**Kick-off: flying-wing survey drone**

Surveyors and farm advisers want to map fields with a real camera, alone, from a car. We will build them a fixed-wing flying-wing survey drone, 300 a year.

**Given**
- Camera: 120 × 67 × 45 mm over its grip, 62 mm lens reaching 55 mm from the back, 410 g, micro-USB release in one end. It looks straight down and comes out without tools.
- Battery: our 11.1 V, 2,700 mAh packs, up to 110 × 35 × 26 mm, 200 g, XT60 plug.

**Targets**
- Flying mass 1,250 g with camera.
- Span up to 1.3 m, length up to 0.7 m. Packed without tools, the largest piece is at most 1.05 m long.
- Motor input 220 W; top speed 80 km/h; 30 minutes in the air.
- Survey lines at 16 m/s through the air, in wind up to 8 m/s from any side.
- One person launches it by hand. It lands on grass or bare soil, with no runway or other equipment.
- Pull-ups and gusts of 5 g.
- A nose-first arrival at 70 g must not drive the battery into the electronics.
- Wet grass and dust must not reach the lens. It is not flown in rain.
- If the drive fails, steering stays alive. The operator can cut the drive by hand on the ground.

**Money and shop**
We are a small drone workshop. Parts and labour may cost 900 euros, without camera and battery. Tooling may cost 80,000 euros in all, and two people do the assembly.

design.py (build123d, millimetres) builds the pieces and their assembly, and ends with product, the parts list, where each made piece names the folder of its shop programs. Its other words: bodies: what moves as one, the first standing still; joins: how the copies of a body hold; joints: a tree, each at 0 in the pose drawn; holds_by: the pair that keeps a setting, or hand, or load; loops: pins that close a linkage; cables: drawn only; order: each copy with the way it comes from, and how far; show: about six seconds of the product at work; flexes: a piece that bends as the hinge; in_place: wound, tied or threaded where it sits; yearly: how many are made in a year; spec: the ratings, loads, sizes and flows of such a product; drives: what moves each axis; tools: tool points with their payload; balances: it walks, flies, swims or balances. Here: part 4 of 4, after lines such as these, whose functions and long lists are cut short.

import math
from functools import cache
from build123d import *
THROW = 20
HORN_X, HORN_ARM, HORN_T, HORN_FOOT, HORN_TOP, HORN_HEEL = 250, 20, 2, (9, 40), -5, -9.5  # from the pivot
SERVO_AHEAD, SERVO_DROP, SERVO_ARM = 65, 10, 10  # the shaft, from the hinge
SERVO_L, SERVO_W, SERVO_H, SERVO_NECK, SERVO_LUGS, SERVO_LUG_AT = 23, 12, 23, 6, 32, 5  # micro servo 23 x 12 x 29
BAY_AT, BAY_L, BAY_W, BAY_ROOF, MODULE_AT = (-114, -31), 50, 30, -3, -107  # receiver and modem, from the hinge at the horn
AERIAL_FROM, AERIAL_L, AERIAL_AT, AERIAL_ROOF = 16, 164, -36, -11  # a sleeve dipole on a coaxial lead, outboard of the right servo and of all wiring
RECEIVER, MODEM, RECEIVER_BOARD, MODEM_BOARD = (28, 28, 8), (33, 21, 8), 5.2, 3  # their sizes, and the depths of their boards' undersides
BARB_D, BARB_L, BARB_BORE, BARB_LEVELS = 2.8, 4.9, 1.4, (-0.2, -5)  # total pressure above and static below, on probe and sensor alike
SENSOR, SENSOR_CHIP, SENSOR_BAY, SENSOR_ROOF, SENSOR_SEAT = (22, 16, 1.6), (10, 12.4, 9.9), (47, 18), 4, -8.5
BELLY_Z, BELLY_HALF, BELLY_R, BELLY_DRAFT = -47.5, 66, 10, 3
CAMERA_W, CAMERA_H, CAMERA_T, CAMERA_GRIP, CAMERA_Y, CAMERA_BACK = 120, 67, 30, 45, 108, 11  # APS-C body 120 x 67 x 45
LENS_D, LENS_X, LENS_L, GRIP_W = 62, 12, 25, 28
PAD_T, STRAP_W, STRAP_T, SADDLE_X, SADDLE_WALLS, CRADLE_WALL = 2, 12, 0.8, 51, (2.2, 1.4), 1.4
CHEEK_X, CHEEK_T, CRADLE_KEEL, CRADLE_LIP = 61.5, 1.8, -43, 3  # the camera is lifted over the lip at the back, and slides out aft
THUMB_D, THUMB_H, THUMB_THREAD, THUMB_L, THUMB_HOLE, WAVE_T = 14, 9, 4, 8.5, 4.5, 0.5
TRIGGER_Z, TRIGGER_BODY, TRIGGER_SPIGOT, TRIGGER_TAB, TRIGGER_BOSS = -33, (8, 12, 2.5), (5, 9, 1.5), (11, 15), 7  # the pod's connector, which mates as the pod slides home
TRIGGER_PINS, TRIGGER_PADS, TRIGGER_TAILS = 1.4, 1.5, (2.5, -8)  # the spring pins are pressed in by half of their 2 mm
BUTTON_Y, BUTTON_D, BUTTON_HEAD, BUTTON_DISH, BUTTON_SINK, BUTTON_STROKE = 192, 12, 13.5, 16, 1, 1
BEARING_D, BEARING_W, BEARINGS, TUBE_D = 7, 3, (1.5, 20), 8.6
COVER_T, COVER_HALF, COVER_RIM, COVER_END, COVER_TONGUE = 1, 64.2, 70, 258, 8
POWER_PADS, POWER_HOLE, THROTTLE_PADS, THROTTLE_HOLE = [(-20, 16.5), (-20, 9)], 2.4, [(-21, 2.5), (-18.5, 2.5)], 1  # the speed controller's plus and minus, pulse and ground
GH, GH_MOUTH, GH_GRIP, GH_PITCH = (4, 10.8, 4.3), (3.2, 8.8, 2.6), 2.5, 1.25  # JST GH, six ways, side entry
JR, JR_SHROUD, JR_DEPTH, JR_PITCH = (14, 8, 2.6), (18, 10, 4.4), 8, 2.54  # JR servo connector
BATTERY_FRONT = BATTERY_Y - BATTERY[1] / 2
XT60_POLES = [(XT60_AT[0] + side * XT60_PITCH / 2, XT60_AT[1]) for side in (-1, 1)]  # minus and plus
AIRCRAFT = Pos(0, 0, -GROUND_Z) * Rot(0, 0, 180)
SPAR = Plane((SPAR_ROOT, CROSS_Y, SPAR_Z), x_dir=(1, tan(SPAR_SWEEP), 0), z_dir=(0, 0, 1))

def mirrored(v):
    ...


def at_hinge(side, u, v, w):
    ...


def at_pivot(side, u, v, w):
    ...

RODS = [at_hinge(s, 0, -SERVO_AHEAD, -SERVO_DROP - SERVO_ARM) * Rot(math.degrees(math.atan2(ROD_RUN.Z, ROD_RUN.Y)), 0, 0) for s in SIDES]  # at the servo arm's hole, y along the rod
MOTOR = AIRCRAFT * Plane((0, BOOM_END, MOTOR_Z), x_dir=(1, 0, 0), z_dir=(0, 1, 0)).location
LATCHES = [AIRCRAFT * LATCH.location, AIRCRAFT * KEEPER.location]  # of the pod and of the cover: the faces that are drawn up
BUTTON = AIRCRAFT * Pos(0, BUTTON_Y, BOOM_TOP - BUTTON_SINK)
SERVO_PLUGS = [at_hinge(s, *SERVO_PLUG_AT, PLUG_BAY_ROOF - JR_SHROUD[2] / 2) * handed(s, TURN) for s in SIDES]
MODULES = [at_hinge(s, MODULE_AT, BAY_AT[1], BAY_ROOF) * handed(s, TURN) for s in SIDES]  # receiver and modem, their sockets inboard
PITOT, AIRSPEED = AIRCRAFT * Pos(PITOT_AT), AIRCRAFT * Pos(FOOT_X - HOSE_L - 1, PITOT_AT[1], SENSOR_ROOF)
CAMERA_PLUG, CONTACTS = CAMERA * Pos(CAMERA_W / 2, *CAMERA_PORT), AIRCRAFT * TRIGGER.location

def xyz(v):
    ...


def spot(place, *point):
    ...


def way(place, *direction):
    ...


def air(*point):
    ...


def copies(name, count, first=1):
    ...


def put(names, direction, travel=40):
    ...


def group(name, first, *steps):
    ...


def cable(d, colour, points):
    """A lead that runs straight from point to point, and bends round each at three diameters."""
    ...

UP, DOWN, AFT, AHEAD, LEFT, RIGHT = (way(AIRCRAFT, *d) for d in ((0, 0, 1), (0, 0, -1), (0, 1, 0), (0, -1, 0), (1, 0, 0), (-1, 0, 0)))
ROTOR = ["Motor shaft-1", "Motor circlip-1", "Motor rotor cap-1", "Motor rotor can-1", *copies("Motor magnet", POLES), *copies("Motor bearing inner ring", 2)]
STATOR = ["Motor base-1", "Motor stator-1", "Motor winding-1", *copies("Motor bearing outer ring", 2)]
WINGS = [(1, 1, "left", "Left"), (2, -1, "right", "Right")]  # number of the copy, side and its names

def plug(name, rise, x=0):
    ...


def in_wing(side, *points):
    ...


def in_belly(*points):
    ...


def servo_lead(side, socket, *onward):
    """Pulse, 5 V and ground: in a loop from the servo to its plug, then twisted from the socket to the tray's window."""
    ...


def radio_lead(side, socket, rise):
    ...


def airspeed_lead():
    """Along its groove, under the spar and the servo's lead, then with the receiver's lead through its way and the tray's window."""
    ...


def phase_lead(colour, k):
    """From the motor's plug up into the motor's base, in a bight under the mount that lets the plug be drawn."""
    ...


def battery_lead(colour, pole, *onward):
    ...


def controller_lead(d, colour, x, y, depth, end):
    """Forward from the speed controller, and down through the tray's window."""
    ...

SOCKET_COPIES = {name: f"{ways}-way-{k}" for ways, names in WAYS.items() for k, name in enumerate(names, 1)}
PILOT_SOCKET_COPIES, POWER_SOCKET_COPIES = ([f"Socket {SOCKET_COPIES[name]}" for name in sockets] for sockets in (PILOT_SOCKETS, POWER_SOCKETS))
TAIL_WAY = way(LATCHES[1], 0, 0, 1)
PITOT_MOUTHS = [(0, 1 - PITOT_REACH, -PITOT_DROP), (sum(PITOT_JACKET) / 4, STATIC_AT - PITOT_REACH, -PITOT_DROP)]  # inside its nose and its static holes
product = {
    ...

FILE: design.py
    # Servo and pushrod do not turn all round: the linkage swings them 43 degrees each way, of the servo's 60
    "joints": [
        {"name": "propeller", "type": "hinge", "on": "airframe", "moves": "propeller", "at": xyz(spot(MOTOR, 0, 0, BEARINGS[1])), "axis": xyz(AFT)},
        {"name": "button", "type": "slide", "on": "airframe", "moves": "button", "at": xyz(BUTTON.position), "axis": xyz(DOWN), "range": [0, BUTTON_STROKE], "holds_by": ["Arming button-1", "Button plunger-1"]},  # its own spring brings it back
        *(joint for _, s, name, Name in WINGS for axis in [xyz(way(at_hinge(s, 0, 0, 0), 1, 0, 0))] for joint in (  # plus raises the trailing edge
            {"name": f"{name} elevon", "type": "hinge", "on": "airframe", "moves": f"{name} elevon", "at": xyz(at_pivot(s, 0, 0, 0).position), "axis": axis, "range": [-THROW, THROW], "flexes": f"{Name} elevon-1"},
            {"name": f"{name} servo", "type": "hinge", "on": "airframe", "moves": f"{name} servo arm", "at": xyz(at_hinge(s, -SERVO_NECK, -SERVO_AHEAD, -SERVO_DROP).position), "axis": axis},
            {"name": f"{name} pushrod", "type": "hinge", "on": f"{name} servo arm", "moves": f"{name} pushrod", "at": xyz(at_hinge(s, 0, -SERVO_AHEAD, -SERVO_DROP - SERVO_ARM).position), "axis": axis})),
    ],
    "loops": [{"between": [f"{name} pushrod", f"{name} elevon"], "at": xyz(at_pivot(s, 0, 0, -HORN_ARM).position), "axis": xyz(way(at_hinge(s, 0, 0, 0), 1, 0, 0))} for _, s, name, _ in WINGS],
    # The motor gives 4.3 mN m an ampere: 14 A steady, 20 A at the throw, 20,000 rpm and 7 N of thrust.
    # A servo gives 0.2 N m steady, 0.45 stalled and 460 degrees a second. It turns its own arm, and is rated at the elevon, after the linkage of 2 to 1
    "drives": [
        {"joint": "propeller", "by": ["Motor stator-1", "Motor rotor can-1"], "rated": 0.06, "peak": 0.087, "speed": 120000},
        *({"joint": f"{name} elevon", "by": [f"Servo case-{k}", f"Servo arm-{k}"], "rated": 0.4, "peak": 0.9, "speed": 230} for k, _, name, _ in WINGS),
    ],
    "tools": [{"on": "Camera cradle-1", "at": xyz(air(LENS_X, CAMERA_Y, BELLY_Z)), "payload_kg": 0.41}],
    # Battery rail, 11.1 V (9 to 12.6), 22 A peak: battery - XT60 - power board. There it divides into four branches, each behind a fuse of its own.
    # Motor branch, 20 A: 30 A fuse - P-channel switch - shunt - speed controller - MR30 - motor. The button on the boom works the switch's gate by wire, with no processor
    # between: off, it cuts the drive while the controls stay live; its lamp, and an input of the autopilot, show that the branch is on.
    # Two servo rails, 5 V 2 A each: 2 A fuse - step-down converter - socket on the power board - one servo (1.2 A stalled).
    # Logic rail, 5 V 2 A: 1 A fuse - step-down converter - eight-way link - autopilot - modem (0.2 A), receiver (0.06 A), airspeed sensor (0.005 A) and a 3.3 V regulator (0.15 A) for processor and sensors.
    # Pulses for the servos and the throttle come from timers of the autopilot, by the link; the motor stops when its pulse ends.
    # Receiver and modem: a serial port each; compass on I2C. Servos, receiver and modem each unplug under their own lid, and their leads stay in the wing.
    # Airspeed: pitot-static probe - two hoses - differential pressure sensor, under a lid of its own - four-way lead (5 V, clock, data, ground) - the autopilot's I2C.
    # Camera: an open-drain trigger - spring pins on the tray - pads on the cradle - angled plug in the camera, which runs on its own cell. No lead ties the pod to the wing.
    "cables": [
        battery_lead("black", XT60_POLES[0], (-10, 198, -48.2), (32, 198, -48.2), (49, 199, -37), (49, BATTERY_FRONT, -37)),
        battery_lead("red", XT60_POLES[1], (-30, 201, -48.2), (28, 201, -48.2), (44.5, 201, -37), (44.5, BATTERY_FRONT, -37)),
        controller_lead(2.5, "red", 3, 177.5, 8.5, POWER_PADS[0]), controller_lead(2.5, "black", 0, 176, 8, POWER_PADS[1]), controller_lead(1.6, "white", -3, 173.5, 5, THROTTLE_PADS[0]),
        phase_lead("yellow", -1), phase_lead("red", 0), phase_lead("black", 1),
        cable(3, "grey", plug("link", 13.5)[::-1] + plug("power", 9.5)),
        *servo_lead(1, "left servo", (0.8, 166.2, -27.5), (-39, 165.5, -27.5)),
        *servo_lead(-1, "right servo", (-0.8, 166.2, -22), (-15, 169, -25), (-26, 169, -27.5)),
        radio_lead(1, "receiver", 8.5), radio_lead(-1, "modem", 8), airspeed_lead(),
        cable(1.2, "black", in_wing(-1, (MODULE_AT + 6, AERIAL_AT, BAY_ROOF - MODEM[2]), (MODULE_AT + 10, AERIAL_AT, AERIAL_ROOF - 1), (AERIAL_FROM + AERIAL_L, AERIAL_AT, AERIAL_ROOF - 1))),
        cable(2, "blue", [spot(BUTTON, 2, 0, -18), *in_belly((2, BUTTON_Y, 2.5), (1, 173, 2.5), (1, 173, -31)), *plug("button", 7.5)]),
        cable(1.6, "green", [spot(CONTACTS, 0, 0, TRIGGER_TAILS[0]), *in_belly((SADDLE_X, 167, TRIGGER_Z), (47, 167, -43.2)), *plug("camera", 15.2)]),
        cable(1.6, "green", [spot(CAMERA_PLUG, 5, -8, 0), *in_belly((65, 66, -9.5), (SADDLE_X, 66, -15), (SADDLE_X, 66, TRIGGER_Z)), spot(CONTACTS, 0, 0, TRIGGER_TAILS[1])]),
    ],
    "order": [
        {"put": ["Wing-1"]},
        *(step for k, _, name, _ in WINGS for step in (
            group(f"{name} rail", f"Rail clip-{k}", put(copies("Clip insert", 2, 2 * k - 1), DOWN, 10), put(f"Rail-{k}", AFT, 100)),
            put(f"@{name} rail", DOWN))),
        group("spars", "Cross spar-1", put("Spar joiner-1", LEFT, 130), put("Spar joiner-2", RIGHT, 130),
              put("Swept spar-1", way(AIRCRAFT, *SPAR.x_dir)), put("Swept spar-2", way(AIRCRAFT, *mirrored(SPAR.x_dir)))),
        put("@spars", DOWN),
        put(copies("Wing stiffener", 2), DOWN),
        group("airspeed", "Pitot probe-1", put(copies("Pitot hose", 2), RIGHT, 10), put("Airspeed sensor-1", RIGHT, 10)),
        put("@airspeed", DOWN),
        {"put": ["Sensor plug-1"], "path": [xyz(RIGHT * (GH_MOUTH[0] + 1)), xyz(DOWN * 20)]},
        put("Sensor lid-1", DOWN, 20),
        *(step for k, s, name, Name in WINGS for out, below in [(LEFT * s, way(at_hinge(s, 0, 0, 0), 0, 0, -1))] for step in (
            group(f"{name} wing rib", f"Joint rib-{k}", put(copies("Magnet", 4, 4 * k - 3), out, 10)),
            put(f"@{name} wing rib", out),
            group(f"{name} elevon", f"{Name} elevon-1", put(f"Elevon stiffener-{k}", below, 20), put(f"Horn-{k}", below, 20)),
            put(f"@{name} elevon", way(at_hinge(s, 0, 0, 0), 0, 1, 1), 60),
            put([f"Servo case-{k}", f"Servo arm-{k}"], below),
            group(f"{name} pushrod", f"Pushrod-{k}", *(put(f"{part}-{2 * k - end}", way(RODS[k - 1], 0, 1 - 2 * end, 0), 12) for end in (0, 1) for part in ("Clevis nut", "Clevis"))),
            put(f"@{name} pushrod", below, 20),
            put(f"Servo socket-{k}", below, 20),
            {"put": [f"Servo plug-{k}"], "path": [xyz(way(SERVO_PLUGS[k - 1], 1, 0, 0) * (JR_DEPTH + 1)), xyz(below * 20)]},
            put(f"Servo lid-{k}", below, 20),
            put("Satellite receiver-1" if s > 0 else "Radio modem-1", below),
            {"put": [f"Module plug-{k}"], "path": [xyz(way(MODULES[k - 1], -1, 0, 0) * (GH_MOUTH[0] + 1)), xyz(below * 20)]},
            put(f"Bay lid-{k}", below, 20),
            group(f"{name} runner", f"Runner-{k}", put(f"Runner rib-{k}", UP), put(f"Wear strip-{k}", DOWN)),
            put(f"@{name} runner", DOWN, 20))),
        group("power unit", "Motor mount-1", put(STATOR + ROTOR, AFT), put(copies("Motor screw", 4), AHEAD)),
        group("boom", "Centre plate-1", put(["Arming button-1", "Button plunger-1"], UP), put("Button nut-1", DOWN), put("@power unit", DOWN), put(copies("Mount screw", 2), DOWN, 20)),
        put("@boom", UP),
        put(copies("Spacer", 4), DOWN),
        group("autopilot board", "Autopilot board-1", put(PILOT_SOCKET_COPIES, DOWN, 10)),
        group("autopilot", "Autopilot case-1", put("@autopilot board", DOWN, 20), put("Autopilot lid-1", DOWN, 20), put(copies("Lid screw", 4), DOWN, 20)),
        group("power board", "Power board-1", put(POWER_SOCKET_COPIES + ["Battery socket-1"], DOWN, 10)),
        group("keeper", "Cover keeper-1", put("Latch insert-2", TAIL_WAY, 15)),
        group("controller", "Speed controller-1", put("Motor socket-1", AFT, 10)),
        group("tray", "Tray-1", put(copies("Standoff", 4), UP, 15), put("Lead grommet-1", UP, 10), put("Trigger pins-1", AHEAD, 10), put("Battery pad-1", DOWN), put("@keeper", DOWN),
              put(copies("Keeper screw", 2), UP, 20), put("@controller", UP, 15), put("@power board", DOWN), put(copies("Board screw", 4), DOWN), put(copies("Damping pad", 4), DOWN), put("@autopilot", DOWN),
              *({"put": [name], "path": [xyz(AFT * THUMB_H), xyz(DOWN * 40)]} for name in ("Wave washer-1", "Thumbscrew-1")), put("Retaining ring-1", DOWN, 15)),
        put("@tray", DOWN),
        put(copies("Tray screw", 2) + copies("Clip screw", 4), DOWN),
        group("battery stop", "Battery stop-1", put(copies("Stop pad", 3), AFT, 20)),
        put("@battery stop", DOWN),
        put(copies("Stop screw", 2), DOWN),
        put("Motor plug-1", AFT, 60),
        put([f"Plug {copy}" for copy in SOCKET_COPIES.values()], DOWN, 20),
        group("cradle", "Camera cradle-1", put(copies("Skid insert", 4), DOWN, 10), put(["Latch insert-1", "Trigger pads-1"], AFT, 15), put(copies("Camera pad", 2), UP)),
        # The camera goes in last, and comes out for its card and its cell with no tool: cover, pod, its plug and two straps.
        group("camera module", "Pod chin-1", put("Window-1", UP, 50), put("Pod hood-1", UP, 10), put("@cradle", AFT, 110), put(copies("Belly skid", 2), DOWN, 10), put(copies("Skid screw", 4), DOWN, 20),
              {"put": ["Camera-1"], "path": [xyz(UP * (CRADLE_LIP + 1.5)), xyz(AFT * 80)]}, {"put": ["Grip strap-1", "Body strap-1"], "in_place": "threaded"}, put("Camera plug-1", LEFT, 20)),
        put("@camera module", AHEAD, 160),
        put("Battery-1", DOWN),
        {"put": copies("Battery strap", 2), "in_place": "threaded"},  # passed through the tray before it goes on, and only closed here
        put("Battery plug-1", DOWN),
        group("cover", "Bay cover-1", put("Wave washer-2", TAIL_WAY, 10), put("Thumbscrew-2", TAIL_WAY, 15), put("Retaining ring-2", way(LATCHES[1], 0, 1, 0), 10)),
        {"put": ["@cover"], "path": [xyz(TAIL_WAY * (COVER_TONGUE + 1)), xyz(DOWN * 70)]},
        *(step for k, s, name, Name in WINGS for step in (
            group(f"{name} winglet rib", f"Joint rib-{k + 2}", put(copies("Magnet", 4, 4 * k + 5) + copies("Winglet pin", 2, 2 * k - 1), RIGHT * s, 30)),
            group(f"{name} winglet", f"{Name} winglet-1", put(f"@{name} winglet rib", RIGHT * s)),
            put(f"@{name} winglet", LEFT * s))),
        put("Propeller adapter-1", AFT),
        put("Grub screw-1", DOWN, 10),
        put("Propeller-1", AFT),
        put("Propeller washer-1", AFT),
        put("Propeller nut-1", AFT),
    ],
    "show": [
        *({"move": {"button": stroke}, "seconds": 0.25} for stroke in (BUTTON_STROKE, 0)),
        {"move": {"propeller": 1080}, "seconds": 1, "steady": True},
        *({"move": {"propeller": 1080 * (k + 2), "left elevon": left * THROW, "right elevon": right * THROW}, "seconds": 1, "steady": True}
          for k, (left, right) in enumerate(((1, 1), (-1, -1), (1, -1), (-1, 1), (0, 0)))),
    ],
    # It balances at station 191, 31 ahead of the neutral point: 11% of the mean chord, and 7% with a camera of 250 g.
    # The elevons trim 9.5 degrees up at the throw (12 m/s, full power), level in cruise (16 m/s) and 3 down at 80 km/h.
    "spec": {"grams": 1250, "size": [1160, 625, None], "volts": 11.1, "watts": 220,
             "flows": [{"of": "air", "bar": 0.005, "in": xyz(spot(PITOT, *mouth)), "out": xyz(spot(AIRSPEED, -1, 0, z - SENSOR_ROOF))} for mouth, z in zip(PITOT_MOUTHS, BARB_LEVELS)],  # total and static pressure
             "loads": [{"on": "Propeller adapter-1", "newtons": 7, "way": xyz(AHEAD)}, {"on": "Camera cradle-1", "newtons": 25, "way": xyz(DOWN)},  # thrust, and the pod at 5 g
                       *({"joint": f"{name} elevon", "newton_metres": 0.15} for _, _, name, _ in WINGS)]},  # the air on the elevons at 80 km/h
}
